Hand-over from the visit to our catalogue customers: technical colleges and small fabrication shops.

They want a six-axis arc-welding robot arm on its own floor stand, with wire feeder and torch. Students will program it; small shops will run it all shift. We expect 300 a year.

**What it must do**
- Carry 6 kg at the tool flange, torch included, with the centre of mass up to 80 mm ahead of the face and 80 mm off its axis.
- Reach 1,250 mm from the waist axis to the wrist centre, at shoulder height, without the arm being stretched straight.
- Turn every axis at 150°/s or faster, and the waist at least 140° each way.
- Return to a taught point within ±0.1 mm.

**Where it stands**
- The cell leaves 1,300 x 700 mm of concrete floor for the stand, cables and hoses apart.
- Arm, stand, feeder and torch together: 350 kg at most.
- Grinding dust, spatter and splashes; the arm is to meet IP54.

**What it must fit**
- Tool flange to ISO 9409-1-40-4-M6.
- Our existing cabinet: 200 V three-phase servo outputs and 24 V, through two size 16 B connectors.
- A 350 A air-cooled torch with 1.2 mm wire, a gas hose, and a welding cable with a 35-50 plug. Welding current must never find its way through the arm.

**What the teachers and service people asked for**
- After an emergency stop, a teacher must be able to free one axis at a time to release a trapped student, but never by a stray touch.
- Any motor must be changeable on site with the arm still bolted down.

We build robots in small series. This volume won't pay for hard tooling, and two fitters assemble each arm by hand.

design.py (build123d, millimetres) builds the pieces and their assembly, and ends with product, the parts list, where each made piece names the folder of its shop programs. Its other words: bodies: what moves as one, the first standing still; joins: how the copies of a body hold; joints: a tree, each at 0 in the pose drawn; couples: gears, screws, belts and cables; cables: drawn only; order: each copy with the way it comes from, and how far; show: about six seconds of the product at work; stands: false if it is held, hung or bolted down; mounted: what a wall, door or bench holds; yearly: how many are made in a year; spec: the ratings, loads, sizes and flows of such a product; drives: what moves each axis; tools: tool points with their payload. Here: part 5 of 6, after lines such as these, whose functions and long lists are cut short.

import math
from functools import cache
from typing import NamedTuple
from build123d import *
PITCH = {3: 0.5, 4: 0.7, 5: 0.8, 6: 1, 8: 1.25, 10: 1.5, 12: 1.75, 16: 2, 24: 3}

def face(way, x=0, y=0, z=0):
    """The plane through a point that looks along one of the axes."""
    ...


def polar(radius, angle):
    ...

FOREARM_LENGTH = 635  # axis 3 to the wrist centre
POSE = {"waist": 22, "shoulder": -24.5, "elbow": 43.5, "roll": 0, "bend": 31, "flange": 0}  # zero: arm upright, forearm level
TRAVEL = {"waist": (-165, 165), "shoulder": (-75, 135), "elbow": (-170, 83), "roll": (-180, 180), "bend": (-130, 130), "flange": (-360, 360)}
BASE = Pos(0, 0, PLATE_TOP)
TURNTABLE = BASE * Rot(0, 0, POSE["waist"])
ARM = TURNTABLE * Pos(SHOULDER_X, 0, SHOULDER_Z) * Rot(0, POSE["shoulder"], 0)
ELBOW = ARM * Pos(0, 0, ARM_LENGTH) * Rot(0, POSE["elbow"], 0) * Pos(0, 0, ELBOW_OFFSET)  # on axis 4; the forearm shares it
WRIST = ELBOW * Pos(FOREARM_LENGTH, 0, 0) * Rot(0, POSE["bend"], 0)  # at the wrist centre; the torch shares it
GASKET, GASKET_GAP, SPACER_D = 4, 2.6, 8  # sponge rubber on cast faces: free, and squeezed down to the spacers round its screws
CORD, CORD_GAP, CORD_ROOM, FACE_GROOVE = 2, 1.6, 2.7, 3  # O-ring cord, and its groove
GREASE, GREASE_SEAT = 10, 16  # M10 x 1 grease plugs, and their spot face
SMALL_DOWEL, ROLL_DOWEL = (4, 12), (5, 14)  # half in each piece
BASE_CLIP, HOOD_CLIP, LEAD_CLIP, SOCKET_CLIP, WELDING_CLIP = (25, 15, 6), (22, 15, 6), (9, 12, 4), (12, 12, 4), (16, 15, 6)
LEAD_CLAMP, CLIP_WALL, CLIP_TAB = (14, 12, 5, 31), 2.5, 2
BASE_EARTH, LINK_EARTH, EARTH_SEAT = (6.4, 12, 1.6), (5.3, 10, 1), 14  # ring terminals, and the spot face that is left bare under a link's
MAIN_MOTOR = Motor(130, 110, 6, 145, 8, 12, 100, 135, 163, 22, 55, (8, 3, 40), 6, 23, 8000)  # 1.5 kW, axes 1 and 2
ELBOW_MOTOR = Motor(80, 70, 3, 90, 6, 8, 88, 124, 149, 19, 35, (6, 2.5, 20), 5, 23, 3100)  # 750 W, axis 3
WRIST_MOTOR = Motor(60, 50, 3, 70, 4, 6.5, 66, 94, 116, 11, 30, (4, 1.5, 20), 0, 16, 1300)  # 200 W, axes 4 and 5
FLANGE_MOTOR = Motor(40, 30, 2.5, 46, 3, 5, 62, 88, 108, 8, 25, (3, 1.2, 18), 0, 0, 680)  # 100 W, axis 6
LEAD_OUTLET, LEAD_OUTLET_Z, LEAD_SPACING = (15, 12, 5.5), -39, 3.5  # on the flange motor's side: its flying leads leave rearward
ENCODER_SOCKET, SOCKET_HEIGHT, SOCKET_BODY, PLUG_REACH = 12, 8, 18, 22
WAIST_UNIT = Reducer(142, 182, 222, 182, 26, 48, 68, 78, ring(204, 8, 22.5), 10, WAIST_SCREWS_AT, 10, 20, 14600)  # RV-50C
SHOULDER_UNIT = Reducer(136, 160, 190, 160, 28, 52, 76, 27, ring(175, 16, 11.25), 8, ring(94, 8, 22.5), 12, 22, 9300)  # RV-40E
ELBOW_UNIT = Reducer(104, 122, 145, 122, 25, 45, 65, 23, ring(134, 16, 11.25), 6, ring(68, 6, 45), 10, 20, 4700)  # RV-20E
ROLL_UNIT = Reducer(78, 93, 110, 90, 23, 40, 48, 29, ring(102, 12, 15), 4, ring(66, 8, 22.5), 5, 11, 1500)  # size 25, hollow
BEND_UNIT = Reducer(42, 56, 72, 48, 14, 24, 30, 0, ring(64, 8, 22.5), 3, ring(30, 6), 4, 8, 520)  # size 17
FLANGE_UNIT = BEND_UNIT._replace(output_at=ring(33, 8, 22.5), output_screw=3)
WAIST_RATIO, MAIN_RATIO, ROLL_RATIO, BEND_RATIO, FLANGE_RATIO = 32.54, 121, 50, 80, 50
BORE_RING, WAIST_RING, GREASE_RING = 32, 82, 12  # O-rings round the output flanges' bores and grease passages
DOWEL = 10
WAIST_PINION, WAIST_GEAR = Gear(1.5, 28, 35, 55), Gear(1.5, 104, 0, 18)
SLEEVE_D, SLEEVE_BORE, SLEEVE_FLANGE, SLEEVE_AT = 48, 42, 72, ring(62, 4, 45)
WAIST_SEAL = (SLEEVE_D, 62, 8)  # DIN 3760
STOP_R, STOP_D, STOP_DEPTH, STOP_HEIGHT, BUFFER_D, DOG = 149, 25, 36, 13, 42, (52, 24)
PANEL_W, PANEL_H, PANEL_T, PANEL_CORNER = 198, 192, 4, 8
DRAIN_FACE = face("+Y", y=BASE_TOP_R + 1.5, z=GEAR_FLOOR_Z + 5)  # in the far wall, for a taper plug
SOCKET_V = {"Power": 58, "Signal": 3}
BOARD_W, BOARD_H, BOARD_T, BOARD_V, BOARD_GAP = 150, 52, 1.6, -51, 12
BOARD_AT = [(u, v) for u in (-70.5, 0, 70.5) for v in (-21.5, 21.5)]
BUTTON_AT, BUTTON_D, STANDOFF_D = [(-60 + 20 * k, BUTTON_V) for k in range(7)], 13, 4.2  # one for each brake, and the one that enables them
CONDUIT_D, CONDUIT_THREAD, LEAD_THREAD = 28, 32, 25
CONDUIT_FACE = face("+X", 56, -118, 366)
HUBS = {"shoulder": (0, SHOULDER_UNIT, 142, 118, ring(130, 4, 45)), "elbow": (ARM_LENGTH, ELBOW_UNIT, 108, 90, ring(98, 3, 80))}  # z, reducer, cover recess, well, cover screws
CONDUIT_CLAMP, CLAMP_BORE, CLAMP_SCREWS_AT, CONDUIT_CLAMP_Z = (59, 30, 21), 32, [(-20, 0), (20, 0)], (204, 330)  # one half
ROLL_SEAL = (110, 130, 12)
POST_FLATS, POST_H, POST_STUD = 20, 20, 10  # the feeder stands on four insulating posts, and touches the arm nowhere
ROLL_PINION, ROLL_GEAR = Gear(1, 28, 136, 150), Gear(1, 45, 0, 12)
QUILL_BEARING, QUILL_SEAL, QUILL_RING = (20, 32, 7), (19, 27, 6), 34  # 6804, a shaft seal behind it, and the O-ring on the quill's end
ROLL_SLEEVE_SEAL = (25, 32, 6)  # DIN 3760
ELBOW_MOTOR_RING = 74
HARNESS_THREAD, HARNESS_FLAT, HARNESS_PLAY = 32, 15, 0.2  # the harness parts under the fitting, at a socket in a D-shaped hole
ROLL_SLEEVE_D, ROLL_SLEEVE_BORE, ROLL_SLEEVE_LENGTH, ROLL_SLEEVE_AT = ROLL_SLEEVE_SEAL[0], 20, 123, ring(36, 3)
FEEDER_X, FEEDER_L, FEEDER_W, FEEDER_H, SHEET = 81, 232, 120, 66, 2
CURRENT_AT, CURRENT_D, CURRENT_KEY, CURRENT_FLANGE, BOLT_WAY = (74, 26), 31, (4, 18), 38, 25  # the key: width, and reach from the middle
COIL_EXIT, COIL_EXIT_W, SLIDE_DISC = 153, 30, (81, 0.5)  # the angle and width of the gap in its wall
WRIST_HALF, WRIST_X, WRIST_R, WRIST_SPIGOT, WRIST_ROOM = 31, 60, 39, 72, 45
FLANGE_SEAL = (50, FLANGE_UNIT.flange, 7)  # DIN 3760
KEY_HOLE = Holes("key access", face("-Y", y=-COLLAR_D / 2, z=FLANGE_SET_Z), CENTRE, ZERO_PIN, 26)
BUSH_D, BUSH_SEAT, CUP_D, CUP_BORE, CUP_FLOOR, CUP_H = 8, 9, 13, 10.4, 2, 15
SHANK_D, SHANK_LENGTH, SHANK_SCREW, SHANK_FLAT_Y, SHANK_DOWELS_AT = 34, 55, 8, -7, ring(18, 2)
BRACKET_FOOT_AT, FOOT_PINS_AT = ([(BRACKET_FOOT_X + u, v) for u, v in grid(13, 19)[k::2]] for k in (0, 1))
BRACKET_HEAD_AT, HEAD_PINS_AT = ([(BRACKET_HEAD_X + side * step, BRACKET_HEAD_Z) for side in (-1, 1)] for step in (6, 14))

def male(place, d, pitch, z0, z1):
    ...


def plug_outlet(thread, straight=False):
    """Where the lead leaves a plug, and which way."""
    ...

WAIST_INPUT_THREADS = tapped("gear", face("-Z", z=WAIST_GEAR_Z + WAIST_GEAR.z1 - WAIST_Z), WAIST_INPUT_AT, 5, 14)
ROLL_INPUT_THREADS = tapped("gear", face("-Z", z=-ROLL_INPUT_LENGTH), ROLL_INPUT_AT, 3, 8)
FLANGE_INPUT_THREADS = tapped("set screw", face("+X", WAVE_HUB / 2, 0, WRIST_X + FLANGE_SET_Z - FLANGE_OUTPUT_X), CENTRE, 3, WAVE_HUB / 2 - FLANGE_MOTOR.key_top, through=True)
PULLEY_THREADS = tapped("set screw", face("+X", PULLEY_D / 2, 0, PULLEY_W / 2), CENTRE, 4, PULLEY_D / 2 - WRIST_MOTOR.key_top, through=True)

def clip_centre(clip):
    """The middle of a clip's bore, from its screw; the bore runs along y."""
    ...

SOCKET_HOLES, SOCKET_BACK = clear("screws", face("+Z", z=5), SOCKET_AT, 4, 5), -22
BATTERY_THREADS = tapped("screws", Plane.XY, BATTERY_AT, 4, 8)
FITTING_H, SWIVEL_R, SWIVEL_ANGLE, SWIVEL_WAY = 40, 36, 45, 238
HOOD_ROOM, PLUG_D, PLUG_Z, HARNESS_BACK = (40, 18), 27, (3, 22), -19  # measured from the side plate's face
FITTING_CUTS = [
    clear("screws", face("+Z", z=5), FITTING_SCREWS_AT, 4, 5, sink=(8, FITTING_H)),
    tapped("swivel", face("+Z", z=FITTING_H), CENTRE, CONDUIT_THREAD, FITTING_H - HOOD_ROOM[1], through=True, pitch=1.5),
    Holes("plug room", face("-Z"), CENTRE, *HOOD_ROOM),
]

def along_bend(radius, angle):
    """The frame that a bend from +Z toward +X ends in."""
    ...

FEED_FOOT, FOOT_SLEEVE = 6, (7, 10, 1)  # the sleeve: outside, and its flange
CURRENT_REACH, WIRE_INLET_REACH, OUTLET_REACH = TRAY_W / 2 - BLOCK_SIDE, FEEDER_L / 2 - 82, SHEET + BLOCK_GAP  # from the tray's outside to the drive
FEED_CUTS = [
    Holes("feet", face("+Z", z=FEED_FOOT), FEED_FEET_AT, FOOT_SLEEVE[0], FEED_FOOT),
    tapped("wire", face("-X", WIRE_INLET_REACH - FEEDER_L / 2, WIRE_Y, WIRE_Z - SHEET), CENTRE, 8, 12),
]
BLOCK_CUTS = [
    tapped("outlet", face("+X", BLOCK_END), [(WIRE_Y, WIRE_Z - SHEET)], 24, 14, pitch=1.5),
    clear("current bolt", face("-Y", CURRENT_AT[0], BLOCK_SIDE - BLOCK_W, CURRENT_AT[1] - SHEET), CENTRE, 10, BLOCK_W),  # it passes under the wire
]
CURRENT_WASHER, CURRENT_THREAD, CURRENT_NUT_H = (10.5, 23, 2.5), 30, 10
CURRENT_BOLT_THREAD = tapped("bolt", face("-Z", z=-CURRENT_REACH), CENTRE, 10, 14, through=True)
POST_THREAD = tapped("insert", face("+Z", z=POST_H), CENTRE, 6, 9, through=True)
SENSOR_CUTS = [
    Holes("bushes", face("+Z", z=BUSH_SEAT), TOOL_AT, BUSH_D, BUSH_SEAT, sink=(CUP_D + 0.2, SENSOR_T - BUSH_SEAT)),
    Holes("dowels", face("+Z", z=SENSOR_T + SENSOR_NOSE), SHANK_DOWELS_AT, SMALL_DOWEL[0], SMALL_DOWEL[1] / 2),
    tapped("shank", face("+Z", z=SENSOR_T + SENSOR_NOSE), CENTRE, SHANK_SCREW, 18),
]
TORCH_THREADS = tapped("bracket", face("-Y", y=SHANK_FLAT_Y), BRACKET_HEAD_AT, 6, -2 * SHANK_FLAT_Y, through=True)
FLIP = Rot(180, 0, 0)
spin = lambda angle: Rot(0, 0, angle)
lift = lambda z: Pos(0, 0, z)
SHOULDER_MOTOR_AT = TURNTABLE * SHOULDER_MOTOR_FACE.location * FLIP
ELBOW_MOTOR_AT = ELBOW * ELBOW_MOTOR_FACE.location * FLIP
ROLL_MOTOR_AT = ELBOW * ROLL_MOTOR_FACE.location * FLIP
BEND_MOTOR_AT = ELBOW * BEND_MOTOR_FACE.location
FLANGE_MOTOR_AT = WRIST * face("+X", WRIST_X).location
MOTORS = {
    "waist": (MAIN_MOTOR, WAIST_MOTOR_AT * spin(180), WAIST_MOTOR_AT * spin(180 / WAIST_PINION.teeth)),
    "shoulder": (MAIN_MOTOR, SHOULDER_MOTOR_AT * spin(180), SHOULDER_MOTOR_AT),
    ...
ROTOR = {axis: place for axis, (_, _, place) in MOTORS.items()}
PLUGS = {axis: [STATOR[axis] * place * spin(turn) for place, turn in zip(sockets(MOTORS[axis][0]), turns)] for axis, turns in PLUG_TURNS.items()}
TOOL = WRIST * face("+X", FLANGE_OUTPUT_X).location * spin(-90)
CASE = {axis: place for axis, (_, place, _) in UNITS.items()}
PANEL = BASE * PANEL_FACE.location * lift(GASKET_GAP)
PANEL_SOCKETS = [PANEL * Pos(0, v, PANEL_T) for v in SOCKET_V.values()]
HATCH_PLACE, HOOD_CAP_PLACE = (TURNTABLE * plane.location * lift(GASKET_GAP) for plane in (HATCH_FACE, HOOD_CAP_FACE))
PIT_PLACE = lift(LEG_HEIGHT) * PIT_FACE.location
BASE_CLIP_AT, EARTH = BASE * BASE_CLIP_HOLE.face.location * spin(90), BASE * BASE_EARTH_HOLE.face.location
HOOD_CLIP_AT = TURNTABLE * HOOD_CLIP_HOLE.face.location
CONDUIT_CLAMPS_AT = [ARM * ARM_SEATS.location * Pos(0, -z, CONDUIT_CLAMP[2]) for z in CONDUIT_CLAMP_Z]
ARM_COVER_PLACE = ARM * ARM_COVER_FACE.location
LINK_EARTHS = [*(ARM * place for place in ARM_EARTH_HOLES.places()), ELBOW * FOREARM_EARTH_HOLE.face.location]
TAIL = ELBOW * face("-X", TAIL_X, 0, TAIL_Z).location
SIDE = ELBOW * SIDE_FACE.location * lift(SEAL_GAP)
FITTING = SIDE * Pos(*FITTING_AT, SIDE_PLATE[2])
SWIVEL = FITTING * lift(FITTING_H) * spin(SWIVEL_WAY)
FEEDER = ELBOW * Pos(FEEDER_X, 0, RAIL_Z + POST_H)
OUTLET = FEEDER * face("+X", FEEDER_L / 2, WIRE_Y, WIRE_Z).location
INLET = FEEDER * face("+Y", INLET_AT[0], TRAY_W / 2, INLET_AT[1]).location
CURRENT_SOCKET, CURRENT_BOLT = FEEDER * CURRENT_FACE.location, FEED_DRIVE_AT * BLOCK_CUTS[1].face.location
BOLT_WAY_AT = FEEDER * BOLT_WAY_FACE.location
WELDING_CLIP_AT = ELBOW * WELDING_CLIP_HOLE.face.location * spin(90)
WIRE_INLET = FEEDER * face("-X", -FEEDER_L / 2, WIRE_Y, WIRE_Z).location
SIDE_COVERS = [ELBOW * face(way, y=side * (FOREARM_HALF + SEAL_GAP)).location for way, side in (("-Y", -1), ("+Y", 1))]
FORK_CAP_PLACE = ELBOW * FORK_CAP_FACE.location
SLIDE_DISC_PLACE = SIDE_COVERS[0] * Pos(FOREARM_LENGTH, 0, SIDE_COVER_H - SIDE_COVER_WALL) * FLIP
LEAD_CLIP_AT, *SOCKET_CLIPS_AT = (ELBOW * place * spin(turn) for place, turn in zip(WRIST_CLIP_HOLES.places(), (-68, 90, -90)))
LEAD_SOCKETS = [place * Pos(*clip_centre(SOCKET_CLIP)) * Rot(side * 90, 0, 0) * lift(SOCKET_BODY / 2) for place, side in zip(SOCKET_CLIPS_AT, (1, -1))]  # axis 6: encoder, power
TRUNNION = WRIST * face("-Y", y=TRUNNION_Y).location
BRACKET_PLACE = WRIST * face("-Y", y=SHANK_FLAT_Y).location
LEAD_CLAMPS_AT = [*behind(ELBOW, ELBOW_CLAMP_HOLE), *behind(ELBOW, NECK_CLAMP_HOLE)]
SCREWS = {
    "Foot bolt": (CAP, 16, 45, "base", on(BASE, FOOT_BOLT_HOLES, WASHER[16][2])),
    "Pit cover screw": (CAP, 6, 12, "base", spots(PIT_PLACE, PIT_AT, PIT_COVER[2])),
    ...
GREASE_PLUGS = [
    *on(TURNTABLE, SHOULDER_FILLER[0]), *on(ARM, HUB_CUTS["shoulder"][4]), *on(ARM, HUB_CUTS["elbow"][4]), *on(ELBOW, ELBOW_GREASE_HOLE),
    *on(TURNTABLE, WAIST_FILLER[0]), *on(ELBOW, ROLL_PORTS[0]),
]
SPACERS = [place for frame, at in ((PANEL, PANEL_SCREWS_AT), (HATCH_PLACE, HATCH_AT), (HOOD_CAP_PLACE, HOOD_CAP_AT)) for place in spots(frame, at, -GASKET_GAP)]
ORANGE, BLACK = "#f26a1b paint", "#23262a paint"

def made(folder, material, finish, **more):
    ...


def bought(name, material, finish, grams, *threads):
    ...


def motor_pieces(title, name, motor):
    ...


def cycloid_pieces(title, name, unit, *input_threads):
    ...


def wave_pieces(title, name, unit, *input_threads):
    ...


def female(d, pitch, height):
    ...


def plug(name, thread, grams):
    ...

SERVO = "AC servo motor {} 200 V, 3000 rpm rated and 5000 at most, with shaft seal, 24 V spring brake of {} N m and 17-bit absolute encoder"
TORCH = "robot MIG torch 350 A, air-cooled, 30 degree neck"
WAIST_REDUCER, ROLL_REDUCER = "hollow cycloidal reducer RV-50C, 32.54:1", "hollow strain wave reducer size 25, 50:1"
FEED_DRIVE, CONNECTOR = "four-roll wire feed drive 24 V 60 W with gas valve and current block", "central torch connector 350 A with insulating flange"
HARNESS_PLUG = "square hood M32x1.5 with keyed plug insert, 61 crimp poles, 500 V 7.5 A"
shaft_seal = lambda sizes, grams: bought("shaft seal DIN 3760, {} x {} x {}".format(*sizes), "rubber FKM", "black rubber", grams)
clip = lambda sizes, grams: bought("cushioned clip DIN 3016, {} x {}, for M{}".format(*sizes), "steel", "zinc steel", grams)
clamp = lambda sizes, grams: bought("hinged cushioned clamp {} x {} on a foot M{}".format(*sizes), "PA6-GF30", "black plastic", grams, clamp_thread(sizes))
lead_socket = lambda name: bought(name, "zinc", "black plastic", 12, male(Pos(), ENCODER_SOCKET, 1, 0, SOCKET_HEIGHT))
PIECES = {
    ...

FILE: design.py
    "Base": made("base", "ductile iron", BLACK),
    "Stop pin": made("stop_pin", "alloy steel 42CrMo4", "steel"),
    "Connector panel": made("connector_panel", "mild steel S235", BLACK),
    "Button guard": made("button_guard", "aluminium 6061-T6", BLACK),
    "Panel gasket": made("panel_gasket", "foam", "black rubber"),
    "Brake board": made("brake_board", "FR4", "green"),
    "Waist pinion": made("waist_pinion", "case-hardening steel 16MnCr5", "steel"),
    "Waist gear": made("waist_gear", "case-hardening steel 16MnCr5", "steel"),
    "Waist sleeve": made("waist_sleeve", "steel C45", "blackened steel"),
    "Turntable": made("turntable", "ductile iron", ORANGE),
    "Hatch": made("hatch", "aluminium 6061-T6", ORANGE),
    "Hatch gasket": made("hatch_gasket", "foam", "black rubber"),
    "Hood cap": made("hood_cap", "aluminium 6061-T6", ORANGE),
    "Hood cap gasket": made("hood_cap_gasket", "foam", "black rubber"),
    "Lower arm": made("lower_arm", "aluminium A356", ORANGE),
    "Shoulder cover": made("shoulder_cover", "aluminium 5052-H32", ORANGE),
    "Arm cover": made("arm_cover", "aluminium 5052-H32", ORANGE),
    "Elbow cover": made("elbow_cover", "aluminium 5052-H32", ORANGE),
    "Elbow housing": made("elbow_housing", "aluminium A356", ORANGE),
    "Tail cover": made("tail_cover", "aluminium A356", ORANGE),
    "Tail gasket": made("tail_gasket", "rubber", "black rubber"),
    "Side plate gasket": made("side_plate_gasket", "rubber", "black rubber"),
    "Side plate": made("side_plate", "aluminium 5052-H32", ORANGE),
    "Quill": made("quill", "aluminium 6061-T6", "aluminium"),
    "Roll pinion": made("roll_pinion", "alloy steel 42CrMo4", "steel"),
    "Roll gear": made("roll_gear", "case-hardening steel 16MnCr5", "steel"),
    "Roll flange": made("roll_flange", "aluminium 6061-T6", ORANGE),
    "Roll sleeve": made("roll_sleeve", "steel C45", "blackened steel"),
    "Feeder tray": made("feeder_tray", "steel DC01", ORANGE),
    "Feeder cover": made("feeder_cover", "steel DC01", ORANGE),
    "Feeder seal": made("feeder_seal", "foam", "black rubber"),
    "Forearm": made("forearm", "aluminium A356", ORANGE),
    "Side cover": made("side_cover", "aluminium A356", ORANGE),
    "Side cover gasket": made("side_cover_gasket", "rubber", "black rubber"),
    "Motor plate": made("motor_plate", "aluminium 6061-T6", "aluminium"),
    "Fork cap": made("fork_cap", "aluminium 6061-T6", "aluminium"),
    "Coil drum": made("coil_drum", "acetal (POM)", "white plastic"),
    "Wrist housing": made("wrist_housing", "aluminium A356", ORANGE),
    "Collar": made("collar", "aluminium 6061-T6", BLACK),
    "Tool flange": made("tool_flange", "steel C45", "blackened steel"),
    "Insulator": made("insulator", "phenolic laminate", "#3a2c22 plastic"),
    "Torch shank": made("torch_shank", "aluminium 6061-T6", "aluminium"),
    "Torch bracket": made("torch_bracket", "aluminium 6061-T6", "aluminium"),
    **motor_pieces("Main", SERVO.format("1.5 kW 4.8 N m", 12), MAIN_MOTOR),
    **motor_pieces("Elbow", SERVO.format("750 W 2.4 N m", 3.2), ELBOW_MOTOR),
    **motor_pieces("Wrist", SERVO.format("200 W 0.64 N m", 1.3), WRIST_MOTOR),
    **motor_pieces("Flange", SERVO.format("100 W 0.32 N m", 0.38), FLANGE_MOTOR),
    **cycloid_pieces("Waist", WAIST_REDUCER, WAIST_UNIT, WAIST_INPUT_THREADS),
    "Waist reducer centre bearing": bought(WAIST_REDUCER, "steel", "chrome", 105),
    **cycloid_pieces("Shoulder", "cycloidal reducer RV-40E, 121:1", SHOULDER_UNIT),
    **cycloid_pieces("Elbow", "cycloidal reducer RV-20E, 121:1", ELBOW_UNIT),
    **wave_pieces("Roll", ROLL_REDUCER, ROLL_UNIT, ROLL_INPUT_THREADS),
    "Roll reducer O-ring": bought(ROLL_REDUCER, "rubber NBR", "black rubber", 1),
    **wave_pieces("Bend", "strain wave reducer size 17 with keyed input shaft, 80:1", BEND_UNIT),
    **wave_pieces("Flange", "strain wave reducer size 17, 50:1", FLANGE_UNIT, FLANGE_INPUT_THREADS),
    "Power plug": plug("keyed angled plug M23, 6 poles, 30 A", MAIN_MOTOR.socket, 70),
    "Roll power plug": plug("keyed angled plug M16, 6 poles, 10 A", WRIST_MOTOR.socket, 25),
    "Bend power plug": plug("keyed straight plug M16, 6 poles, 10 A", WRIST_MOTOR.socket, 25),
    "Encoder plug": plug("keyed angled plug M12, 8 poles, 2 A", ENCODER_SOCKET, 15),
    "Flange encoder plug": plug("keyed straight plug M12, 8 poles, 2 A", ENCODER_SOCKET, 15),
    "Flange encoder socket": lead_socket("keyed lead socket M12, 8 poles, 2 A"),
    "Flange power plug": plug("keyed straight power plug M12, 6 poles, 630 V 8 A", ENCODER_SOCKET, 15),
    "Flange power socket": lead_socket("keyed lead socket M12, 6 poles, 630 V 8 A"),
    "Power socket": bought("heavy-duty socket size 16 B, 40 poles, 500 V 16 A", "aluminium", "dark grey paint", 320),
    "Signal socket": bought("heavy-duty socket size 16 B, 72 poles, 250 V 10 A", "aluminium", "dark grey paint", 320),
    "Battery": bought("encoder battery pack 3.6 V 7.2 Ah, primary, with fuse and brass inserts", "ABS", "blue plastic", 90, BATTERY_THREADS),
    "Button boot": bought("sealing boot with plunger for a 13 mm hole", "silicone", "black rubber", 1),
    "Standoff": {"bought": f"STANDOFF M3x{BOARD_GAP + PANEL_T}"},
    "Foot dowel": {"bought": f"ISO2338 {DOWEL}x24"},
    "Output dowel": {"bought": f"ISO2338 {DOWEL}x24"},
    "Tool dowel": {"bought": "ISO2338 6x10"},
    "Roll dowel": {"bought": "ISO2338 {}x{}".format(*ROLL_DOWEL)},
    **dict.fromkeys(("Wrist dowel", "Torch dowel"), {"bought": "ISO2338 {}x{}".format(*SMALL_DOWEL)}),
    "Clinch nut": {"bought": "CLINCH M4"},
    "Bore O-ring": {"bought": f"ORING {BORE_RING}x{CORD}"},
    "Grease O-ring": {"bought": f"ORING {GREASE_RING}x{CORD}"},
    "Waist O-ring": {"bought": f"ORING {WAIST_RING}x{CORD}"},
    "Sleeve O-ring": {"bought": f"ORING {SLEEVE_D}x{CORD}"},
    "Quill O-ring": {"bought": f"ORING {QUILL_RING}x{CORD}"},
    "Roll sleeve O-ring": {"bought": f"ORING {ROLL_SLEEVE_D}x{CORD}"},
    "Spacer": bought(f"spacer ring 5.3 x {SPACER_D} x {GASKET_GAP}", "stainless steel 304", "stainless steel", 0.6),
    "Insulating bush": bought(f"insulating cup bush for an M6 cap screw, {BUSH_D} / {CUP_D} x 33", "glass epoxy", "#3a2c22 plastic", 2),
    "Insulating cap": bought(f"insulating plug cap for a {CUP_BORE} mm bore", "silicone", "black rubber", 0.8),
    "Base clip": clip(BASE_CLIP, 16),
    "Hood clip": clip(HOOD_CLIP, 15),
    "Lead clip": clip(LEAD_CLIP, 5),
    "Socket clip": clip(SOCKET_CLIP, 6),
    "Welding clip": clip(WELDING_CLIP, 12),
    "Conduit clamp": bought(f"clamp half DIN 3015-1, group 4, bore {CLAMP_BORE}", "aluminium", "aluminium", 60),
    "Conduit sleeve": bought(f"slit sealing end sleeve for a {CONDUIT_D} mm conduit, ten leads", "rubber EPDM", "black rubber", 10),
    "Slide disc": bought("self-adhesive slide disc of polyamide film, {} x {}".format(*SLIDE_DISC), "PA6", "white plastic", 2.9),
    "Lead clamp": clamp(LEAD_CLAMP, 7),
    "Earth terminal": bought("earth ring terminal M6, 4 mm2", "copper", "tin", 1.2),
    "Link earth terminal": bought("toothed earth ring terminal M5, 1.5 mm2", "copper", "tin", 0.5),
    "Current socket": bought("insulated welding panel socket 35-50, 400 A, for a keyed 31 mm hole", "brass", "black plastic", 120, CURRENT_BOLT_THREAD, male(Pos(), CURRENT_THREAD, 1.5, -SHEET - CURRENT_NUT_H, -SHEET)),
    "Current socket nut": bought("insulating back nut M30x1.5", "PA6-GF30", "black plastic", 6, female(CURRENT_THREAD, 1.5, CURRENT_NUT_H)),
    "Current washer": bought("conical spring washer DIN 6796, 10 mm, pressed flat", "spring steel", "zinc steel", 6.5),
    "Feeder post": bought(f"insulating post {POST_FLATS} x {POST_H} with steel stud and insert M6, 600 V", "PBT-GF30", "#a8321e plastic", 18, POST_THREAD, male(Pos(), 6, PITCH[6], -POST_STUD, 0)),
    "Foot sleeve": bought(f"flanged compression sleeve for M4, {FOOT_SLEEVE[0]} x {FEED_FOOT}", "steel", "zinc steel", 1.5),
    "Harness socket": bought("keyed jam-nut socket M32x1, 61 crimp poles, 500 V 7.5 A", "aluminium", "nickel", 55, male(Pos(), HARNESS_THREAD, 1, 4, 0)),
    "Harness socket nut": bought("slotted ring nut M32x1", "brass", "nickel", 8, female(HARNESS_THREAD, 1, 3)),
    "Harness plug": bought(HARNESS_PLUG, "aluminium", "nickel", 40),
    "Wire inlet": bought("insulated inlet guide for a wire conduit", "brass", "black plastic", 25, male(Pos(), 8, PITCH[8], -WIRE_INLET_REACH - 10, -WIRE_INLET_REACH)),
    "Foot washer": {"bought": "ISO7089 M16"},
    "Shoulder washer": {"bought": "ISO7089 M12"},  # these and the elbow's are hardened, 300 HV
    "Elbow washer": {"bought": "ISO7089 M10"},
    "Plate washer": {"bought": "ISO7089 M4"},
    "Main motor O-ring": {"bought": f"ORING {MAIN_MOTOR.pilot}x{CORD}"},
    "Elbow motor O-ring": {"bought": f"ORING {ELBOW_MOTOR_RING}x{CORD}"},
    "Quill bearing inner": {"bought": "BEARING 6804"},
    "Quill bearing outer": {"bought": "BEARING 6804"},
    "Gear bearing inner": bought("ball bearing 6816", "steel", "steel", 55),
    "Gear bearing outer": bought("ball bearing 6816", "steel", "steel", 95),
    "Fork bearing inner": bought("sealed ball bearing 6809-2RS", "steel", "steel", 14),
    "Fork bearing outer": bought("sealed ball bearing 6809-2RS", "steel", "steel", 26),
    "Sleeve seal": shaft_seal(WAIST_SEAL, 14),
    "Flange seal": shaft_seal(FLANGE_SEAL, 20),
    "Roll seal": shaft_seal(ROLL_SEAL, 70),
    "Roll sleeve seal": shaft_seal(ROLL_SLEEVE_SEAL, 4),
    "Quill seal": shaft_seal(QUILL_SEAL, 3),
    "Buffer": bought(f"polyurethane buffer ring {STOP_D} x {BUFFER_D} x {STOP_HEIGHT}, 92 Shore A", "rubber", "yellow rubber", 14),
    **{name: bought("screw plug DIN 908 M10x1 with a moulded seal", "steel", finish, 6, male(Pos(), GREASE, 1, -8, 0)) for name, finish in (("Grease plug", "blackened steel"), ("Core plug", ORANGE))},
    "Drain plug": bought("taper screw plug DIN 906 M10x1", "steel", "blackened steel", 3, male(Pos(), GREASE, 1, -8, 0)),
    "Pulley": bought("timing pulley HTD 24-5M-09, bore 11 with keyway", "aluminium", "aluminium", 36, PULLEY_THREADS),
    "Belt": bought("timing belt HTD 500-5M-09", "rubber CR", "black rubber", 18),
    "Conduit gland": bought("conduit gland M32x1.5", "PA6", "black plastic", 22, male(Pos(), CONDUIT_THREAD, 1.5, -8, 0)),
    "Lead gland": bought("two-lead cable gland M25x1.5", "PA6", "black plastic", 16, male(Pos(), LEAD_THREAD, 1.5, -8, 0)),
    "Conduit flange": bought(HARNESS_PLUG, "aluminium", "black paint", 110, FITTING_CUTS[1]),
    "Conduit elbow": bought("swivel conduit elbow 45 degrees, M32x1.5", "PA6", "#70757a plastic", 30, male(Pos(), CONDUIT_THREAD, 1.5, -10, 0)),
    "Slot grommet": bought("oval grommet 38 x 64", "rubber EPDM", "black rubber", 6),
    "Hose grommet": bought("grommet 24 x 17", "rubber EPDM", "black rubber", 3),
    "Lead grommet": bought("grommet 10 x 6", "rubber EPDM", "black rubber", 1),
    "Trunnion grommet": bought("slit two-lead grommet 39", "rubber EPDM", "black rubber", 7),
    "Bung": bought("bung for a 4 mm hole", "rubber EPDM", "black rubber", 0.1),
    "Bolt way plug": bought(f"flush blind grommet for a {BOLT_WAY} mm hole", "rubber EPDM", "black rubber", 2),
    "Feeder socket": bought("panel socket M16 with keyed angled plug, 7 poles, 5 A", "brass", "nickel", 40, male(Pos(), 16, 1.5, -12, 0)),
    "Feed drive": bought(FEED_DRIVE, "PA6-GF30", "dark grey plastic", 1750, *FEED_CUTS[1:]),
    "Current block": bought(FEED_DRIVE, "brass", "brass", 390, BLOCK_CUTS[0]),
    "Torch outlet": bought(CONNECTOR, "brass", "brass", 90, male(Pos(), 24, 1.5, -OUTLET_REACH - 12, -OUTLET_REACH)),
    "Outlet flange": bought(CONNECTOR, "PA6-GF30", "black plastic", 15),
    "Hose coupling": bought("gas hose coupling", "brass", "#2f8fd0 plastic", 80),
    "Collision sensor": bought("torch collision sensor 24 V, normally closed", "aluminium", "aluminium", 300, SENSOR_CUTS[2]),
    "Torch body": bought(TORCH, "aluminium", "aluminium", 300, TORCH_THREADS),
    "Torch boot": bought(TORCH, "PA6", "#34373a plastic", 80),
    "Torch neck": bought(TORCH, "stainless steel 304", "stainless steel", 80),
    "Torch nozzle": bought(TORCH, "copper", "nickel", 70),
    **{name: {"bought": f"{standard} M{size}x{length}"} for name, (standard, size, length, _, _) in SCREWS.items()},
}
for painted in ("Shoulder case screw", "Elbow case screw", "Neck screw", "Side cover screw", "Feeder cover screw", "Side plate screw", "Arm cover screw", "Hatch screw", "Hood cap screw"):
    PIECES[painted]["finish"] = ORANGE


def each(name, count=None):
    return [f"{name}-{k + 1}" for k in range(count or len(SCREWS[name][4]))]


def one(*names):
    return [name if name[-1].isdigit() else f"{name}-1" for name in names]


MOTOR_NAMES = {"waist": ("Main", 1), "shoulder": ("Main", 2), "elbow": ("Elbow", 1), "roll": ("Wrist", 1), "bend": ("Wrist", 2), "flange": ("Flange", 1)}
motor_part = lambda axis, part: "{} motor {}-{}".format(MOTOR_NAMES[axis][0], part, MOTOR_NAMES[axis][1])
stator = lambda axis: [motor_part(axis, part) for part in ("housing", "winding", "brake", "encoder")]
whole_motor = lambda axis: [*stator(axis), motor_part(axis, "rotor")]
CYCLOIDS = ("waist", "shoulder", "elbow")


def unit_parts(axis):
    """Copies that stay with the case, the output, and the input."""
    title = axis.title()
    if axis in CYCLOIDS:
        return [*one(*(f"{title} reducer {part}" for part in ("case", "seal", "O-ring"))), *each(f"{title} reducer bearing", 2)], f"{title} reducer carrier-1", f"{title} reducer input-1"
    return one(f"{title} circular spline", f"{title} crossed roller", *["Roll reducer O-ring"] * (axis == "roll")), f"{title} flexspline-1", f"{title} wave generator-1"


fixed, output, driven = (lambda axis, k=k: unit_parts(axis)[k] for k in range(3))
whole_unit = lambda axis: [*fixed(axis), output(axis), driven(axis)]
WASHERS = {hub: each(f"{hub.title()} washer", len(unit.output_at)) for hub, (_, unit, *_) in HUBS.items()}
TORCH_DOWELS = each("Torch dowel", len(SHANK_DOWELS_AT + FOOT_PINS_AT + HEAD_PINS_AT))
BODIES = {
    "base": one("Floor plate", "Base"),
    "turntable": [
        output("waist"), *fixed("shoulder"), *stator("shoulder"), *each("Spacer", len(SPACERS))[6:],
        *one("Turntable", "Waist sleeve", "Hatch", "Hatch gasket", "Hood cap", "Hood cap gasket", "Conduit gland", "Lead gland-1", "Grease plug-1", "Grease plug-5", "Main motor O-ring-2", "Power plug-2", "Encoder plug-2"),
        *one("Waist reducer centre bearing", "Waist O-ring", "Sleeve O-ring", "Grease O-ring-3", "Output dowel-3", "Hood clip"),
    ],
    "arm": [
        output("shoulder"), output("elbow"), *each("Slot grommet", 2), *each("Output dowel", 2), *each("Bore O-ring", 2), *each("Grease O-ring", 2), *WASHERS["shoulder"], *WASHERS["elbow"],
        *each("Conduit clamp", 4), *each("Conduit sleeve", 2), *each("Link earth terminal", 2), *one("Lower arm", "Arm cover", "Shoulder cover", "Elbow cover", "Grease plug-2", "Grease plug-3"),
    ],
    "elbow": [
        *fixed("elbow"), *fixed("roll"), *stator("elbow"), *stator("roll"),
        *one("Elbow housing", "Tail cover", "Side plate", "Conduit flange", "Conduit elbow", "Feeder socket", "Quill", "Quill bearing outer", "Lead gland-2", "Grease plug-4", "Elbow motor O-ring"),
        *one("Power plug-3", "Encoder plug-3", "Roll power plug", "Encoder plug-4", "Feeder tray", "Feeder cover", "Feed drive", "Current block", "Torch outlet", "Outlet flange", "Hose grommet", "Lead grommet"),
        *one("Feeder seal", "Bolt way plug", "Tail gasket", "Side plate gasket", "Current socket", "Current socket nut", "Current washer", "Welding clip", "Wire inlet"), *each("Clinch nut", 8),
        *one("Harness socket", "Harness socket nut", "Harness plug"), *each("Feeder post", 4), *each("Foot sleeve", 4),
        *one("Roll seal", "Roll sleeve seal", "Quill seal", "Quill O-ring", "Grease plug-6", "Grease plug-7", "Core plug", "Lead clamp-1"),
    ],
    "forearm": [
        output("roll"), *fixed("bend"), *stator("bend"), *each("Side cover", 2), *each("Side cover gasket", 2), *each("Plate washer", 4), *each("Roll dowel", 2), *each("Socket clip", 2),
        *one("Forearm", "Roll flange", "Roll sleeve", "Bore O-ring-3", "Roll sleeve O-ring", "Motor plate", "Belt", "Fork cap", "Fork bearing outer", "Bend power plug", "Encoder plug-5"),
        *one("Lead clamp-2", "Lead clip", "Flange encoder socket", "Flange encoder plug", "Flange power socket", "Flange power plug", "Bung-2", "Coil drum", "Slide disc", "Link earth terminal-3"),
    ],
    "wrist": [output("bend"), *fixed("flange"), *stator("flange"), *one("Wrist housing", "Wrist dowel-1", "Trunnion grommet", "Fork bearing inner", "Collar", "Bung-1", "Flange seal")],
    "tool": [
        output("flange"), *each("Insulating bush", 4), *each("Insulating cap", 4), *TORCH_DOWELS,
        *one("Tool flange", "Wrist dowel-2", "Tool dowel", "Insulator", "Collision sensor", "Torch shank", "Torch bracket", "Torch body", "Torch boot", "Torch neck", "Torch nozzle"),
    ],
    "waist input": [driven("waist"), "Waist gear-1", "Gear bearing inner-1"],
    "waist rotor": [motor_part("waist", "rotor"), "Waist pinion-1"],
    "shoulder rotor": [motor_part("shoulder", "rotor"), driven("shoulder")],
    "elbow rotor": [motor_part("elbow", "rotor"), driven("elbow")],
    "roll input": [driven("roll"), "Roll gear-1"],
    "roll rotor": [motor_part("roll", "rotor"), "Roll pinion-1", "Quill bearing inner-1"],
    "bend input": [driven("bend"), "Pulley-2"],
    "bend rotor": [motor_part("bend", "rotor"), "Pulley-1"],
    "flange rotor": [motor_part("flange", "rotor"), driven("flange")],
}
for screw_name, (_, _, _, screw_body, _) in SCREWS.items():
    BODIES[screw_body] += each(screw_name)


def point(frame, *xyz):
    return [round(v, 3) for v in (frame * Pos(*xyz)).position]


def way(frame, x=0, y=0, z=1):
    return [round(v, 6) for v in ((frame * Pos(x, y, z)).position - frame.position).normalized()]


def hinge(name, on_body, moves, frame, sense=1):
    limits = {"range": [limit - POSE[name] for limit in TRAVEL[name]]} if name in TRAVEL else {}
    return {"name": name, "type": "hinge", "on": on_body, "moves": moves, "at": point(frame, 0, 0, 0), "axis": way(frame, z=sense), **limits}


JOINTS = [
    hinge("waist", "base", "turntable", CASE["waist"]),
    hinge("shoulder", "turntable", "arm", CASE["shoulder"], -1),
    hinge("elbow", "arm", "elbow", CASE["elbow"], -1),
    hinge("roll", "elbow", "forearm", CASE["roll"]),
    hinge("bend", "forearm", "wrist", CASE["bend"], -1),
    hinge("flange", "wrist", "tool", CASE["flange"]),
    hinge("waist input", "base", "waist input", CASE["waist"] * lift(-40)),
    hinge("waist rotor", "base", "waist rotor", ROTOR["waist"]),
    hinge("shoulder rotor", "turntable", "shoulder rotor", ROTOR["shoulder"], -1),
    hinge("elbow rotor", "elbow", "elbow rotor", ROTOR["elbow"]),
    hinge("roll input", "elbow", "roll input", CASE["roll"] * lift(-44)),
    hinge("roll rotor", "elbow", "roll rotor", ROTOR["roll"]),
    hinge("bend input", "forearm", "bend input", CASE["bend"] * lift(-27), -1),
    hinge("bend rotor", "forearm", "bend rotor", ROTOR["bend"]),
    hinge("flange rotor", "wrist", "flange rotor", ROTOR["flange"]),
]
geared = lambda follows, axis, ratio: {"follows": follows, "drive": axis, "ratio": ratio, "between": [driven(axis), output(axis)], "unit": True}
COUPLES = [
    geared("waist input", "waist", -WAIST_RATIO),
    {"follows": "waist rotor", "drive": "waist input", "ratio": -WAIST_GEAR.teeth / WAIST_PINION.teeth, "between": ["Waist pinion-1", "Waist gear-1"]},
    geared("shoulder rotor", "shoulder", MAIN_RATIO),
    geared("elbow rotor", "elbow", MAIN_RATIO),
    geared("roll input", "roll", -ROLL_RATIO),
    {"follows": "roll rotor", "drive": "roll input", "ratio": -ROLL_GEAR.teeth / ROLL_PINION.teeth, "between": ["Roll pinion-1", "Roll gear-1"]},
    geared("bend input", "bend", -BEND_RATIO),
    {"follows": "bend rotor", "drive": "bend input", "between": ["Pulley-1", "Pulley-2"], "belt": "Belt-1"},
    geared("flange rotor", "flange", -FLANGE_RATIO),
]
# Rated and peak torque: the lesser of what the motor gives through its gearing (0.78 in the cycloidal units, 0.7 in the wrist) and what the reducer bears
RATINGS = {"waist": (450, 1200, 175), "shoulder": (412, 1029, 175), "elbow": (167, 412, 185), "roll": (36, 96, 330), "bend": (22, 43, 360), "flange": (11, 33, 600)}

PRESSED = [
    *((nut, "Feeder tray-1") for nut in each("Clinch nut", 8)),
    *zip(each("Insulating cap", 4), each("Insulating bush", 4)),
    *zip([*each("Output dowel", 3), "Roll dowel-1", *each("Wrist dowel", 2)], map(output, (*HUBS, "waist", "roll", "bend", "flange"))),
    *zip(TORCH_DOWELS, ["Collision sensor-1"] * 2 + ["Torch shank-1"] * 2 + ["Torch body-1"] * 2),
    *((dowel, "Floor plate-1") for dowel in each("Foot dowel", 2)),
    *((piece, "Connector panel-1") for piece in each("Standoff", len(BOARD_AT)) + each("Button boot", len(BUTTON_AT))),
    *((grommet, "Lower arm-1") for grommet in each("Slot grommet", 2)),
    *(one(*pair) for pair in (
        ("Stop pin", "Base"), ("Buffer", "Stop pin"), ("Sleeve seal", "Base"), ("Gear bearing outer", "Base"), ("Gear bearing inner", "Waist gear"),
        ("Quill bearing outer", "Quill"), ("Quill bearing inner", "Roll pinion"), ("Quill seal", "Quill"), ("Roll seal", "Elbow housing"), ("Roll sleeve seal", "Elbow housing"), ("Roll dowel-2", "Roll flange"),
        ("Hose grommet", "Feeder tray"), ("Lead grommet", "Feeder tray"), ("Bolt way plug", "Feeder tray"), ("Fork bearing outer", "Fork cap"), ("Fork bearing inner", "Wrist housing"), ("Trunnion grommet", "Wrist housing"),
        ("Flange seal", "Collar"), ("Bung-1", "Collar"), ("Bung-2", "Forearm"), ("Tool dowel", "Tool flange"),
    )),
]
CLIPPED = [one("Socket clip-1", "Flange encoder socket"), one("Socket clip-2", "Flange power socket"), *zip(each("Conduit clamp", 2), each("Conduit sleeve", 2))]
STUCK = [one("Slide disc", "Side cover"), one("Feeder seal", "Feeder cover")]


def put(names, frame=None, travel=0, sense=1):
    """A step: what comes, along the frame's z."""
    step = {"put": one(names) if isinstance(names, str) and names[0] != "@" else [names] if isinstance(names, str) else names}
    return {**step, "from": way(frame, z=sense), "travel": travel} if frame else step


def put_by(name, *legs):
    """A step round a corner: its legs (frame, travel along its z) lead outward from the piece's place."""
    return {**put(name), "path": [[travel * v for v in way(frame)] for frame, travel in legs]}


def drive_in(name, room=0, first=0, last=None):
    _, _, length, _, places = SCREWS[name]
    return put(each(name)[first:last], places[first], length + 2 + room)


def group(name, *steps):
    return {"group": name, "steps": list(steps)}


def plug_in(axis, power, encoder):
    return [put(name, place, 12) for name, place in zip((power, encoder), PLUGS[axis])]


ORDER = [
    put(each("Leg", 4)),
    group("plate", put("Floor plate"), put("Pit cover", PIT_PLACE, 10), drive_in("Pit cover screw")),
    put("@plate", BASE, 30), put(each("Leg cap", 4), BASE, 60), put(each("Foot dowel", 2), BASE, 20),
    group(
        "waist reducer", put([*whole_unit("waist"), "Waist reducer centre bearing-1"]), put("Output dowel-3", BASE, 20),
        put("Waist gear", BASE, 10, -1), drive_in("Waist gear screw", 12), put(one("Gear bearing inner", "Gear bearing outer"), BASE, 15, -1),
    ),
    group("waist motor", put(whole_motor("waist")), put("Main motor O-ring-1", BASE, 60), put("Waist pinion", BASE, 50), drive_in("Pinion set screw"), *plug_in("waist", "Power plug-1", "Encoder plug-1")),
    group(
        "base", put("Base"), put("Sleeve seal", BASE, 75), put("Stop pin", BASE, 40), put("Buffer", BASE, 20), drive_in("Deck plug"), put("Drain plug", BASE * DRAIN_FACE.location, 15),
        put("Earth terminal", BASE, 185, -1), drive_in("Earth screw", 180),
        put("@waist reducer", BASE, 75), drive_in("Waist case screw"), put("@waist motor", BASE, 235, -1), drive_in("Waist motor screw", 165),
    ),
    put("@base", BASE, 20), put(each("Foot washer", 4), BASE, 260), drive_in("Foot bolt", 240),
    group(
        "panel", put("Connector panel"), put(each("Standoff", len(BOARD_AT)), PANEL, 20), put(each("Button boot", len(BUTTON_AT)), PANEL, 15), put("Button guard", PANEL, 10), drive_in("Guard screw"),
        put(one("Power socket", "Signal socket"), PANEL, 25), drive_in("Socket screw", 25), put("Battery", PANEL, 10, -1), drive_in("Battery screw"), put("Brake board", PANEL, 10, -1), drive_in("Board screw"),
    ),
    group(
        "turntable", put("Turntable"), put("Sleeve O-ring", BASE, 60, -1), put("Waist sleeve", BASE, 75, -1), drive_in("Sleeve screw", 115), put(one("Waist O-ring", "Grease O-ring-3"), BASE, 135, -1),
        put("Conduit gland", TURNTABLE * CONDUIT_FACE.location, 150), put("Lead gland-1", SHOULDER_MOTOR_AT, 130, -1), put("Grease plug-5", GREASE_PLUGS[4], 70),
    ),
    put("@turntable", BASE, 130), drive_in("Waist output screw", 190),
    put(whole_unit("shoulder"), CASE["shoulder"], 240), drive_in("Shoulder case screw", 130),
    group("shoulder motor", put(whole_motor("shoulder")), put("Main motor O-ring-2", SHOULDER_MOTOR_AT, 60), *plug_in("shoulder", "Power plug-2", "Encoder plug-2")),
    put("@shoulder motor", SHOULDER_MOTOR_AT, 220, -1), drive_in("Shoulder motor screw", 160), drive_in("Shoulder input screw", 70), put("Grease plug-1", BASE, 15),
    put("Output dowel-1", CASE["shoulder"], 20),
    group("arm", put("Lower arm"), drive_in("Arm plug"), put(each("Bore O-ring", 2) + each("Grease O-ring", 2), CASE["shoulder"], 12, -1)),
    put("@arm", CASE["shoulder"], 120), put(WASHERS["shoulder"], CASE["shoulder"], 60), drive_in("Shoulder output screw", 50), put("Grease plug-2", CASE["shoulder"], 70), put(each("Slot grommet", 2), CASE["shoulder"], 20),
    group("elbow motor", put(whole_motor("elbow")), put("Elbow motor O-ring", ELBOW_MOTOR_AT, 40), *plug_in("elbow", "Power plug-3", "Encoder plug-3")),
    group("roll reducer", put(whole_unit("roll")), put("Roll gear", CASE["roll"], 10, -1), drive_in("Roll gear screw"), put("Roll dowel-1", CASE["roll"], 10)),
    group("quill", put("Quill"), put("Quill seal", ROLL_MOTOR_AT, 20)),
    group(
        "roll drive", put("Roll pinion"), put(one("Quill bearing inner", "Quill bearing outer"), ROLL_MOTOR_AT, 125, -1), put("@quill", ROLL_MOTOR_AT, 130, -1), put("Quill O-ring", ROLL_MOTOR_AT, 30),
        put(whole_motor("roll"), ROLL_MOTOR_AT, 35, -1), drive_in("Roll set screw", 12), *plug_in("roll", "Roll power plug", "Encoder plug-4"),
    ),
    group(
        "elbow", put("Elbow housing"), put(whole_unit("elbow"), CASE["elbow"], 100), drive_in("Elbow case screw", 20), put("Output dowel-2", CASE["elbow"], 20),
        put("@elbow motor", ELBOW_MOTOR_AT, 110, -1), drive_in("Elbow motor screw", 150), drive_in("Elbow input screw", 50), put("Grease plug-4", GREASE_PLUGS[3], 15), put("Lead gland-2", ELBOW_MOTOR_AT, 90, -1),
        put(one("Grease plug-6", "Grease plug-7"), ELBOW_MOTOR_AT, 15, -1), put("Core plug", SIDE, 35), put_by("Lead clamp-1", (CASE["roll"], 25), (SIDE, 160)), drive_in("Elbow clamp screw"),
        put("Roll sleeve seal", CASE["roll"], 100), put("@roll reducer", CASE["roll"], 90), drive_in("Roll case screw", 40), put("@roll drive", ROLL_MOTOR_AT, 230, -1), drive_in("Roll motor screw", 115),
        put("Roll seal", CASE["roll"], 15), put("Bore O-ring-3", CASE["roll"], 20), put("Roll flange", CASE["roll"], 20), drive_in("Roll output screw", 18),
        put(one("Roll sleeve O-ring", "Roll dowel-2"), CASE["roll"], 15), put("Roll sleeve", CASE["roll"], 130), drive_in("Roll sleeve screw"),
    ),
    put("@elbow", CASE["elbow"], 20, -1), put(WASHERS["elbow"], CASE["elbow"], 60), drive_in("Elbow output screw", 50), put("Grease plug-3", CASE["elbow"], 70),
    group(
        "flange drive", put("Collar"), put(whole_motor("flange"), TOOL, 30, -1), drive_in("Flange motor screw", 105), put(whole_unit("flange"), TOOL, 50),
        drive_in("Flange set screw", 35), put("Bung-1", FLANGE_MOTOR_AT * KEY_HOLE.face.location, 10), put("Wrist dowel-2", TOOL, 20),
    ),
    group("bend drive", put("Motor plate"), put(whole_motor("bend"), BEND_MOTOR_AT, 35, -1), drive_in("Bend motor screw", 112), put("Pulley-1", BEND_MOTOR_AT, 20), drive_in("Motor pulley screw", 10)),
    group("fork cap", put("Fork cap"), put(one("Fork bearing inner", "Fork bearing outer"), FORK_CAP_PLACE, 12, -1)),
    group("bend reducer", put(whole_unit("bend")), put("Wrist dowel-1", CASE["bend"], 10)),
    *(
        group(f"{lead} connector", put(f"Flange {lead} socket"), put(f"Socket clip-{k}", place, 20, -1), put(f"Flange {lead} plug", place, 12))
        for k, lead, place in zip((1, 2), ("encoder", "power"), LEAD_SOCKETS)
    ),
    group(
        "forearm", put("Forearm"), put("Lead clamp-2", CASE["roll"], 130, -1), drive_in("Neck clamp screw"), put("Bung-2", BEND_MOTOR_AT, 20),
        put("Wrist housing", ELBOW * Rot(0, 90, 0), 130), put("@bend reducer", BEND_MOTOR_AT, 40), drive_in("Bend case screw", 20), drive_in("Bend output screw", 90),
        put("@fork cap", FORK_CAP_PLACE, 35), drive_in("Fork cap screw", 8), put("@flange drive", TOOL, 115), drive_in("Collar screw", 24),
        put("Trunnion grommet", FORK_CAP_PLACE, 30), put("Coil drum", FORK_CAP_PLACE, 20), drive_in("Coil drum screw", 20),
        put("Tool flange", TOOL, 15), drive_in("Tool flange screw", 12), put("Flange seal", TOOL, 20),
        put("Pulley-2", BEND_MOTOR_AT, 20), drive_in("Bend pulley screw", 50), put("@bend drive", BEND_MOTOR_AT, 135), put(each("Plate washer", 4), BEND_MOTOR_AT, 30), drive_in("Motor plate screw", 25),
        {**put("Belt"), "in_place": "wound"},  # it is endless, goes on with its pulley, and is tensioned by sliding the motor plate
        *(put_by(name, (place, 10), (FORK_CAP_PLACE, 90)) for name, place in zip(("Bend power plug", "Encoder plug-5"), PLUGS["bend"])),
        put("@encoder connector", FORK_CAP_PLACE, 15), put("@power connector", FORK_CAP_PLACE, 15), put("Lead clip", FORK_CAP_PLACE, 15), drive_in("Wrist clip screw", 15),
        put("Link earth terminal-3", FORK_CAP_PLACE, 15), drive_in("Forearm earth screw", 10),
    ),
    put("@forearm", CASE["roll"], 15), drive_in("Neck screw"),
    # The upper leads are threaded from their motors to the elbow's side window, crimped contacts first, and the two lead clamps are shut; the contacts click into the harness socket
    group("side plate", put("Side plate"), put("Harness socket", SIDE, 25, -1), put("Harness socket nut", SIDE, 15), put("Feeder socket", SIDE, 20)),
    put("Side plate gasket", SIDE, 15), put("@side plate", SIDE, 25), drive_in("Side plate screw"),
    # The lower harness comes from the bench with its plug and hood, and with the elbow loose on its leads. It is threaded down the arm and the waist, contacts first, and only then clamped and clipped
    put(one("Conduit flange", "Harness plug"), SIDE, 20), drive_in("Fitting screw", FITTING_H), put("Conduit elbow", SIDE, 15),
    put(each("Conduit clamp", 2), ARM_COVER_PLACE, 60), put(each("Conduit sleeve", 2), ARM_COVER_PLACE, 60), put(each("Conduit clamp", 4)[2:], ARM_COVER_PLACE, 40), drive_in("Conduit clamp screw", 15),
    put(each("Link earth terminal", 2), ARM_COVER_PLACE, 60), drive_in("Arm earth screw", 55), put("Arm cover", ARM_COVER_PLACE, 10), drive_in("Arm cover screw"),

    put_by("Hood clip", (HOOD_CLIP_AT, 20), (SHOULDER_MOTOR_AT, -25), (HOOD_CLIP_AT, 130)), drive_in("Hood clip screw", 140), put("Base clip", PANEL, 110), drive_in("Base clip screw", 100),
    # Its contacts click into the panel's sockets while the panel stands out on its service loops, and the covers close
    put("Panel gasket", PANEL, 10), put(each("Spacer", 6), PANEL, 10), put("@panel", PANEL, 45), drive_in("Panel screw"),
    put("Hatch gasket", HATCH_PLACE, 15), put(each("Spacer", 10)[6:], HATCH_PLACE, 15), put("Hatch", HATCH_PLACE, 15), drive_in("Hatch screw", 6),
    put("Hood cap gasket", BASE, 15), put(each("Spacer", 14)[10:], BASE, 15), put("Hood cap", BASE, 15), drive_in("Hood cap screw", 6),
    put(one("Shoulder cover", "Elbow cover"), CASE["shoulder"], 20), drive_in("Hub cover screw", 10),
    put("Tail gasket", TAIL, 80), put("Tail cover", TAIL, 80), drive_in("Tail cover screw", 55),
    group("near cover", put("Side cover-1"), put("Slide disc", SLIDE_DISC_PLACE, 25)),
    put("Side cover gasket-1", SIDE_COVERS[0], 25), put("@near cover", SIDE_COVERS[0], 25), drive_in("Side cover screw", 6, 0, 6),
    put("Side cover gasket-2", SIDE_COVERS[1], 25), put("Side cover-2", SIDE_COVERS[1], 25), drive_in("Side cover screw", 6, 6),
    group(
        "feeder", put("Feeder tray"), put("Hose grommet", INLET, 10), put("Lead grommet", FEEDER, 10, -1),
        *(put_by(name, (INLET, side * 8), (FEEDER, 70)) for name, side in zip(each("Clinch nut", 4), (1, 1, -1, -1))),
        put(each("Clinch nut", 8)[4:], FEEDER, 8, -1), put("Current socket", CURRENT_SOCKET, 35), put_by("Current socket nut", (CURRENT_SOCKET, -30), (FEEDER, 70)),
        put_by(one("Feed drive", "Current block"), (INLET, -3), (FEEDER, 70)), put("Current washer", CURRENT_BOLT, 55), drive_in("Current bolt", 50), put("Bolt way plug", BOLT_WAY_AT, 10),
        put(each("Foot sleeve", 4), FEEDER, 70), drive_in("Feed drive screw", 55), put(one("Torch outlet", "Outlet flange"), OUTLET, 25), put("Wire inlet", WIRE_INLET, 50),
    ),
    put(each("Feeder post", 4), FEEDER, 25), put("@feeder", FEEDER, 15), drive_in("Feeder screw", 60), group("feeder lid", put("Feeder cover"), put("Feeder seal", FEEDER, 70, -1)), put("@feeder lid", FEEDER, 72), drive_in("Feeder cover screw", 0, 0, 2), drive_in("Feeder cover screw", 0, 2),
    put("Welding clip", WELDING_CLIP_AT, 10), drive_in("Welding clip screw"),
    put("Tool dowel", TOOL, 10), put("Insulator", TOOL, 15), put("Collision sensor", TOOL, 10), put(each("Insulating bush", 4), TOOL, 50), drive_in("Sensor screw", 24), put(each("Insulating cap", 4), TOOL, 20),
    put(TORCH_DOWELS[:2], TOOL, 10), put("Torch shank", TOOL, 20), drive_in("Shank screw"), put(TORCH_DOWELS[2:4], BRACKET_PLACE, 20), put("Torch bracket", BRACKET_PLACE, 15), drive_in("Bracket screw", 0, 0, 2),
    group("torch", put(one("Torch body", "Torch boot", "Torch neck", "Torch nozzle")), put(TORCH_DOWELS[4:], BRACKET_PLACE, 20)), put("@torch", BRACKET_PLACE, 40, -1), drive_in("Bracket screw", 0, 2),
    put("Hose coupling", BASE, 20),
]


def run(body, frame, *points):
    return [(body, frame * Pos(*xyz)) for xyz in points]


def stops(route):
    """Body, place and direction along a route."""
    places = [place.position for _, place in route]
    legs = [(b - a) / (b - a).length ** 2 for a, b in zip(places, places[1:])]
    ways = [legs[0], *(a + b for a, b in zip(legs, legs[1:])), legs[-1]]
    return [(body, place, heading.normalized()) for (body, _), place, heading in zip(route, places, ways)]


def beside(route, across, u, v, repacked=(), at=0):
    """The route of one lead of a bundle: u along "across" at the start, v square to it; from stop "at" on it has another place."""
    side, moved = Vector(way(*across)), []
    for k, (body, place, heading) in enumerate(stops(route)):
        side = (side - heading * side.dot(heading)).normalized()
        u, v = repacked if repacked and k == at else (u, v)
        moved.append((body, Pos(place + side * u + heading.cross(side) * v)))
    return moved


def through(body, frame, length):
    """Along the x of a frame, through a clip or clamp of that length."""
    return run(body, frame, (-length / 2, 0, 0), (length / 2, 0, 0))


in_clip = lambda body, place, sizes, sense: through(body, place * Pos(*clip_centre(sizes)) * spin(sense * 90), sizes[1])
in_clamp = lambda body, place, sizes, sense: through(body, place * lift(sizes[3]) * spin(90 - sense * 90), sizes[1])


def leaving(body, frame):
    """The first bit of a lead, straight out along the frame's z."""
    return run(body, frame, (0, 0, 0), (0, 0, 3))


def cable(d, finish, *routes):
    route = [stop for part in routes for stop in part]
    return {"d": d, "finish": finish, "through": [[body, [round(v, 2) for v in place], [round(v, 4) for v in heading]] for body, place, heading in stops(route)]}


def pin(socket_name, u, v):
    return leaving("base", PANEL_SOCKETS[list(SOCKET_V).index(socket_name)] * Pos(u, v, SOCKET_BACK) * FLIP)


def to_plug(body, axis, k):
    motor = MOTORS[axis][0]
    return leaving(body, PLUGS[axis][k] * plug_outlet((motor.socket, ENCODER_SOCKET)[k], straight=(axis, k) == ("bend", 0)))[::-1]


def from_terminal(body, place, sizes, angle):
    return leaving(body, place * spin(angle) * Pos(sizes[1] / 2, 0, sizes[2] + 0.5) * Rot(0, 70, 0))


# The harness's ways. It is held on each side of every joint, and the free length between takes the joint's travel:
# 0.8 m in a hanging loop and up the sleeve for axis 1, a loop of conduit for axis 2 and one of 0.46 m for axis 3, 0.5 m for axis 4, and a coil of two turns in its drum for axis 5.
# Service loops let the connector panel out by 120 and the side plate by 50. Each loop is drawn as fast to one of its two links
POWER, SIGNAL, EARTH_LEAD, BLACK_HOSE = "#e07818 rubber", "#2f7a45 rubber", "#b7c425 rubber", "#1d1f21 rubber"
in_base = lambda *points: run("base", BASE, *points)
in_arm = lambda *points: run("arm", ARM, *points)
in_elbow = lambda *points: run("elbow", ELBOW, *points)
SLEEVE_WAY = [
    *in_base((-215, 42, 62), (-211, 74, 92), (-206, 72, 132), (-202, 42, 156), (-201, 8, 160)), *in_clip("base", BASE_CLIP_AT, BASE_CLIP, 1),
    *in_base((-188, -65, 158), (-162, -80, 156), (-113, -82, 155), (-31, -95, 156), (40, -93, 148), (94, -70, 118), (112, -30, 72), (88, -4, 38), (40, 0, 36), (6, 0, 76), (0, 0, 130), (0, 0, 178)),
    *run("turntable", TURNTABLE, (0, 0, 300), (0, 0, 322)),
]
HOOD_WAY = [*SLEEVE_WAY, *run("turntable", TURNTABLE, (5, -13, 352)), *in_clip("turntable", HOOD_CLIP_AT, HOOD_CLIP, -1), *run("turntable", TURNTABLE, (12, -83, 360), (25, -107, 361), (46, -118, 366))]
IN_CLAMPS = [through("arm", place * spin(-90), CONDUIT_CLAMP[1]) for place in CONDUIT_CLAMPS_AT]
SHOULDER_CONDUIT = [
    *run("turntable", TURNTABLE, (56, -118, 366), (84, -118, 366), (142, -140, 377), (186, -194, 426)), *in_arm((0, -224, -20), (4, -209, 53), (0, -158, 116), (0, -132, 158)), *IN_CLAMPS[0],
]
ELBOW_CONDUIT = [
    *IN_CLAMPS[1], *in_arm((0, -128, 366), (1, -139, 390), (3, -165, 415), (10, -202, 431), (24, -242, 438), (48, -273, 453), (76, -287, 480), (102, -282, 513), (120, -258, 542), (128, -223, 562), (139, -183, 574)),
    *leaving("elbow", SWIVEL * along_bend(SWIVEL_R, SWIVEL_ANGLE))[::-1],
]
LOWER_WAY = [
    *HOOD_WAY, *SHOULDER_CONDUIT, *ELBOW_CONDUIT,
    *(("elbow", SWIVEL * along_bend(SWIVEL_R, angle)) for angle in (SWIVEL_ANGLE / 2, 0)), *leaving("elbow", FITTING * lift(PLUG_Z[1]))[::-1],
]
harness_pin = lambda u, v: leaving("elbow", FITTING * Pos(u, v, HARNESS_BACK) * FLIP)
ROLL_WAY = [
    *harness_pin(-3, 6), *in_elbow((93, -33, -17), (80, -20, -28), (78, -5, -47), (93, 15, -54), (103, 33, -41), (95, 41, -20)), *in_clamp("elbow", LEAD_CLAMPS_AT[0], LEAD_CLAMP, -1),
    *in_elbow((30, 38, -11), (2, 38, -14), (-20, 26, -15), (-20, 0, -15), (3, -12, -14), (40, -6, -7), (76, -1, -1), (102, 0, 0), (119, 0, 0)),
    *run("forearm", ELBOW, (215, 0, 0), (235, 0, 0), (290, 5, 0)), *in_clamp("forearm", LEAD_CLAMPS_AT[1], LEAD_CLAMP, 1),
]
# The coil opens to a radius of 36 at one end of axis 5's range, and closes to 25 at the other
COIL_R, COIL_Y, COIL_FROM, COIL_TURN, COIL_STOPS = 28, (72.5, 61), 140, 720, 16  # on the near side, from the outside inward
COIL_START = ELBOW * face("-Y", FOREARM_LENGTH).location * spin(-POSE["bend"])
COIL_LEAD_IN = run("forearm", COIL_START, (1, -2, 56), (8, -7, 67), (22, -6, 73), (33, 10, 73), (22, 29, 73), (-2, 30, 73))
BUNDLE = (BASE, 0, 1, 0)  # the way that a lead's u runs at the start of the harness
in_sleeve = lambda u, v: beside(SLEEVE_WAY, BUNDLE, u, v)
in_harness = lambda sleeve, conduit: beside(LOWER_WAY, BUNDLE, *sleeve, conduit, len(SLEEVE_WAY))
in_roll = lambda u, v: beside(ROLL_WAY, (ELBOW, 0, 0, -1), u, v)


def upper_leads(d, socket_name, pins, places, *routes):
    """From its pins, at its places in the bundle through sleeve and conduit, to the harness plug; and on from the harness socket."""
    finish = POWER if socket_name == "Power" else SIGNAL
    return cable(d, finish, pin(socket_name, *pins), in_harness(*places)), cable(d, finish, *routes)


def earth_chain():
    """The protective conductor that goes with the harness: to the lower arm, from there to the harness plug, and from its socket to the forearm."""
    along, cut = in_harness((-7, 6.2), (-1, 8.3)), len(HOOD_WAY) + len(SHOULDER_CONDUIT)
    return [
        cable(3, EARTH_LEAD, pin("Power", -4, -9), along[:cut], in_arm((-3, -113, 240), (10, -115, 260), (19, -131, 273)), from_terminal("arm", LINK_EARTHS[0], LINK_EARTH, 90)[::-1]),
        cable(3, EARTH_LEAD, from_terminal("arm", LINK_EARTHS[1], LINK_EARTH, -90), in_arm((-19, -134, 266), (-13, -126, 289)), along[cut:]),
        cable(3, EARTH_LEAD, in_roll(-5, 1.1), run("forearm", ELBOW, (373, -7, -3), (383, -27, -6), (381, -46, -4), (368, -55, -1)), from_terminal("forearm", LINK_EARTHS[2], LINK_EARTH, 0)[::-1]),
    ]


def to_wrist(side):
    """Over or under the bend motor to one of axis 6's sockets."""
    past_motor = run("forearm", ELBOW, *((x, y, side * z) for x, y, z in ((378, 8, 16), (410, 4, 36), (452, -2, 39), (475, -16, 35), (481, -40, 22), (488, -56, 13))))
    return [*past_motor, *leaving("forearm", LEAD_SOCKETS[side > 0] * lift(-SOCKET_BODY) * FLIP)[::-1]]


def flying_lead(d, finish, side):
    """From the flange motor through the trunnion's grommet, round the coil and through its clip to the plug."""
    x = WRIST_X + LEAD_OUTLET_Z - LEAD_OUTLET[1] / 2
    outlet = WRIST * face("-X", x, -FLANGE_MOTOR.square / 2 - 3, -side * LEAD_SPACING).location * spin(180)
    in_wrist = [("wrist", outlet * along_bend(x, angle)) for angle in (0, 10, 45, 90)]
    plug_end = leaving("forearm", LEAD_SOCKETS[side > 0] * plug_outlet(ENCODER_SOCKET, straight=True))[::-1]
    out = side * (4.5 - d / 2)  # the two leads lie side by side, the power lead outside
    turns = run("forearm", COIL_START, *((*polar(COIL_R + out, COIL_FROM + COIL_TURN * k / COIL_STOPS), COIL_Y[0] + (COIL_Y[1] - COIL_Y[0]) * k / COIL_STOPS) for k in range(COIL_STOPS + 1)))
    lead_in, clipped = beside(COIL_LEAD_IN, (WRIST,), -side * 2.5, 0), beside(in_clip("forearm", LEAD_CLIP_AT, LEAD_CLIP, -1), (ELBOW,), out, 0)
    return cable(d, finish, in_wrist, run("wrist", TRUNNION, (0, -side * LEAD_SPACING, 2)), lead_in, turns, clipped, plug_end)
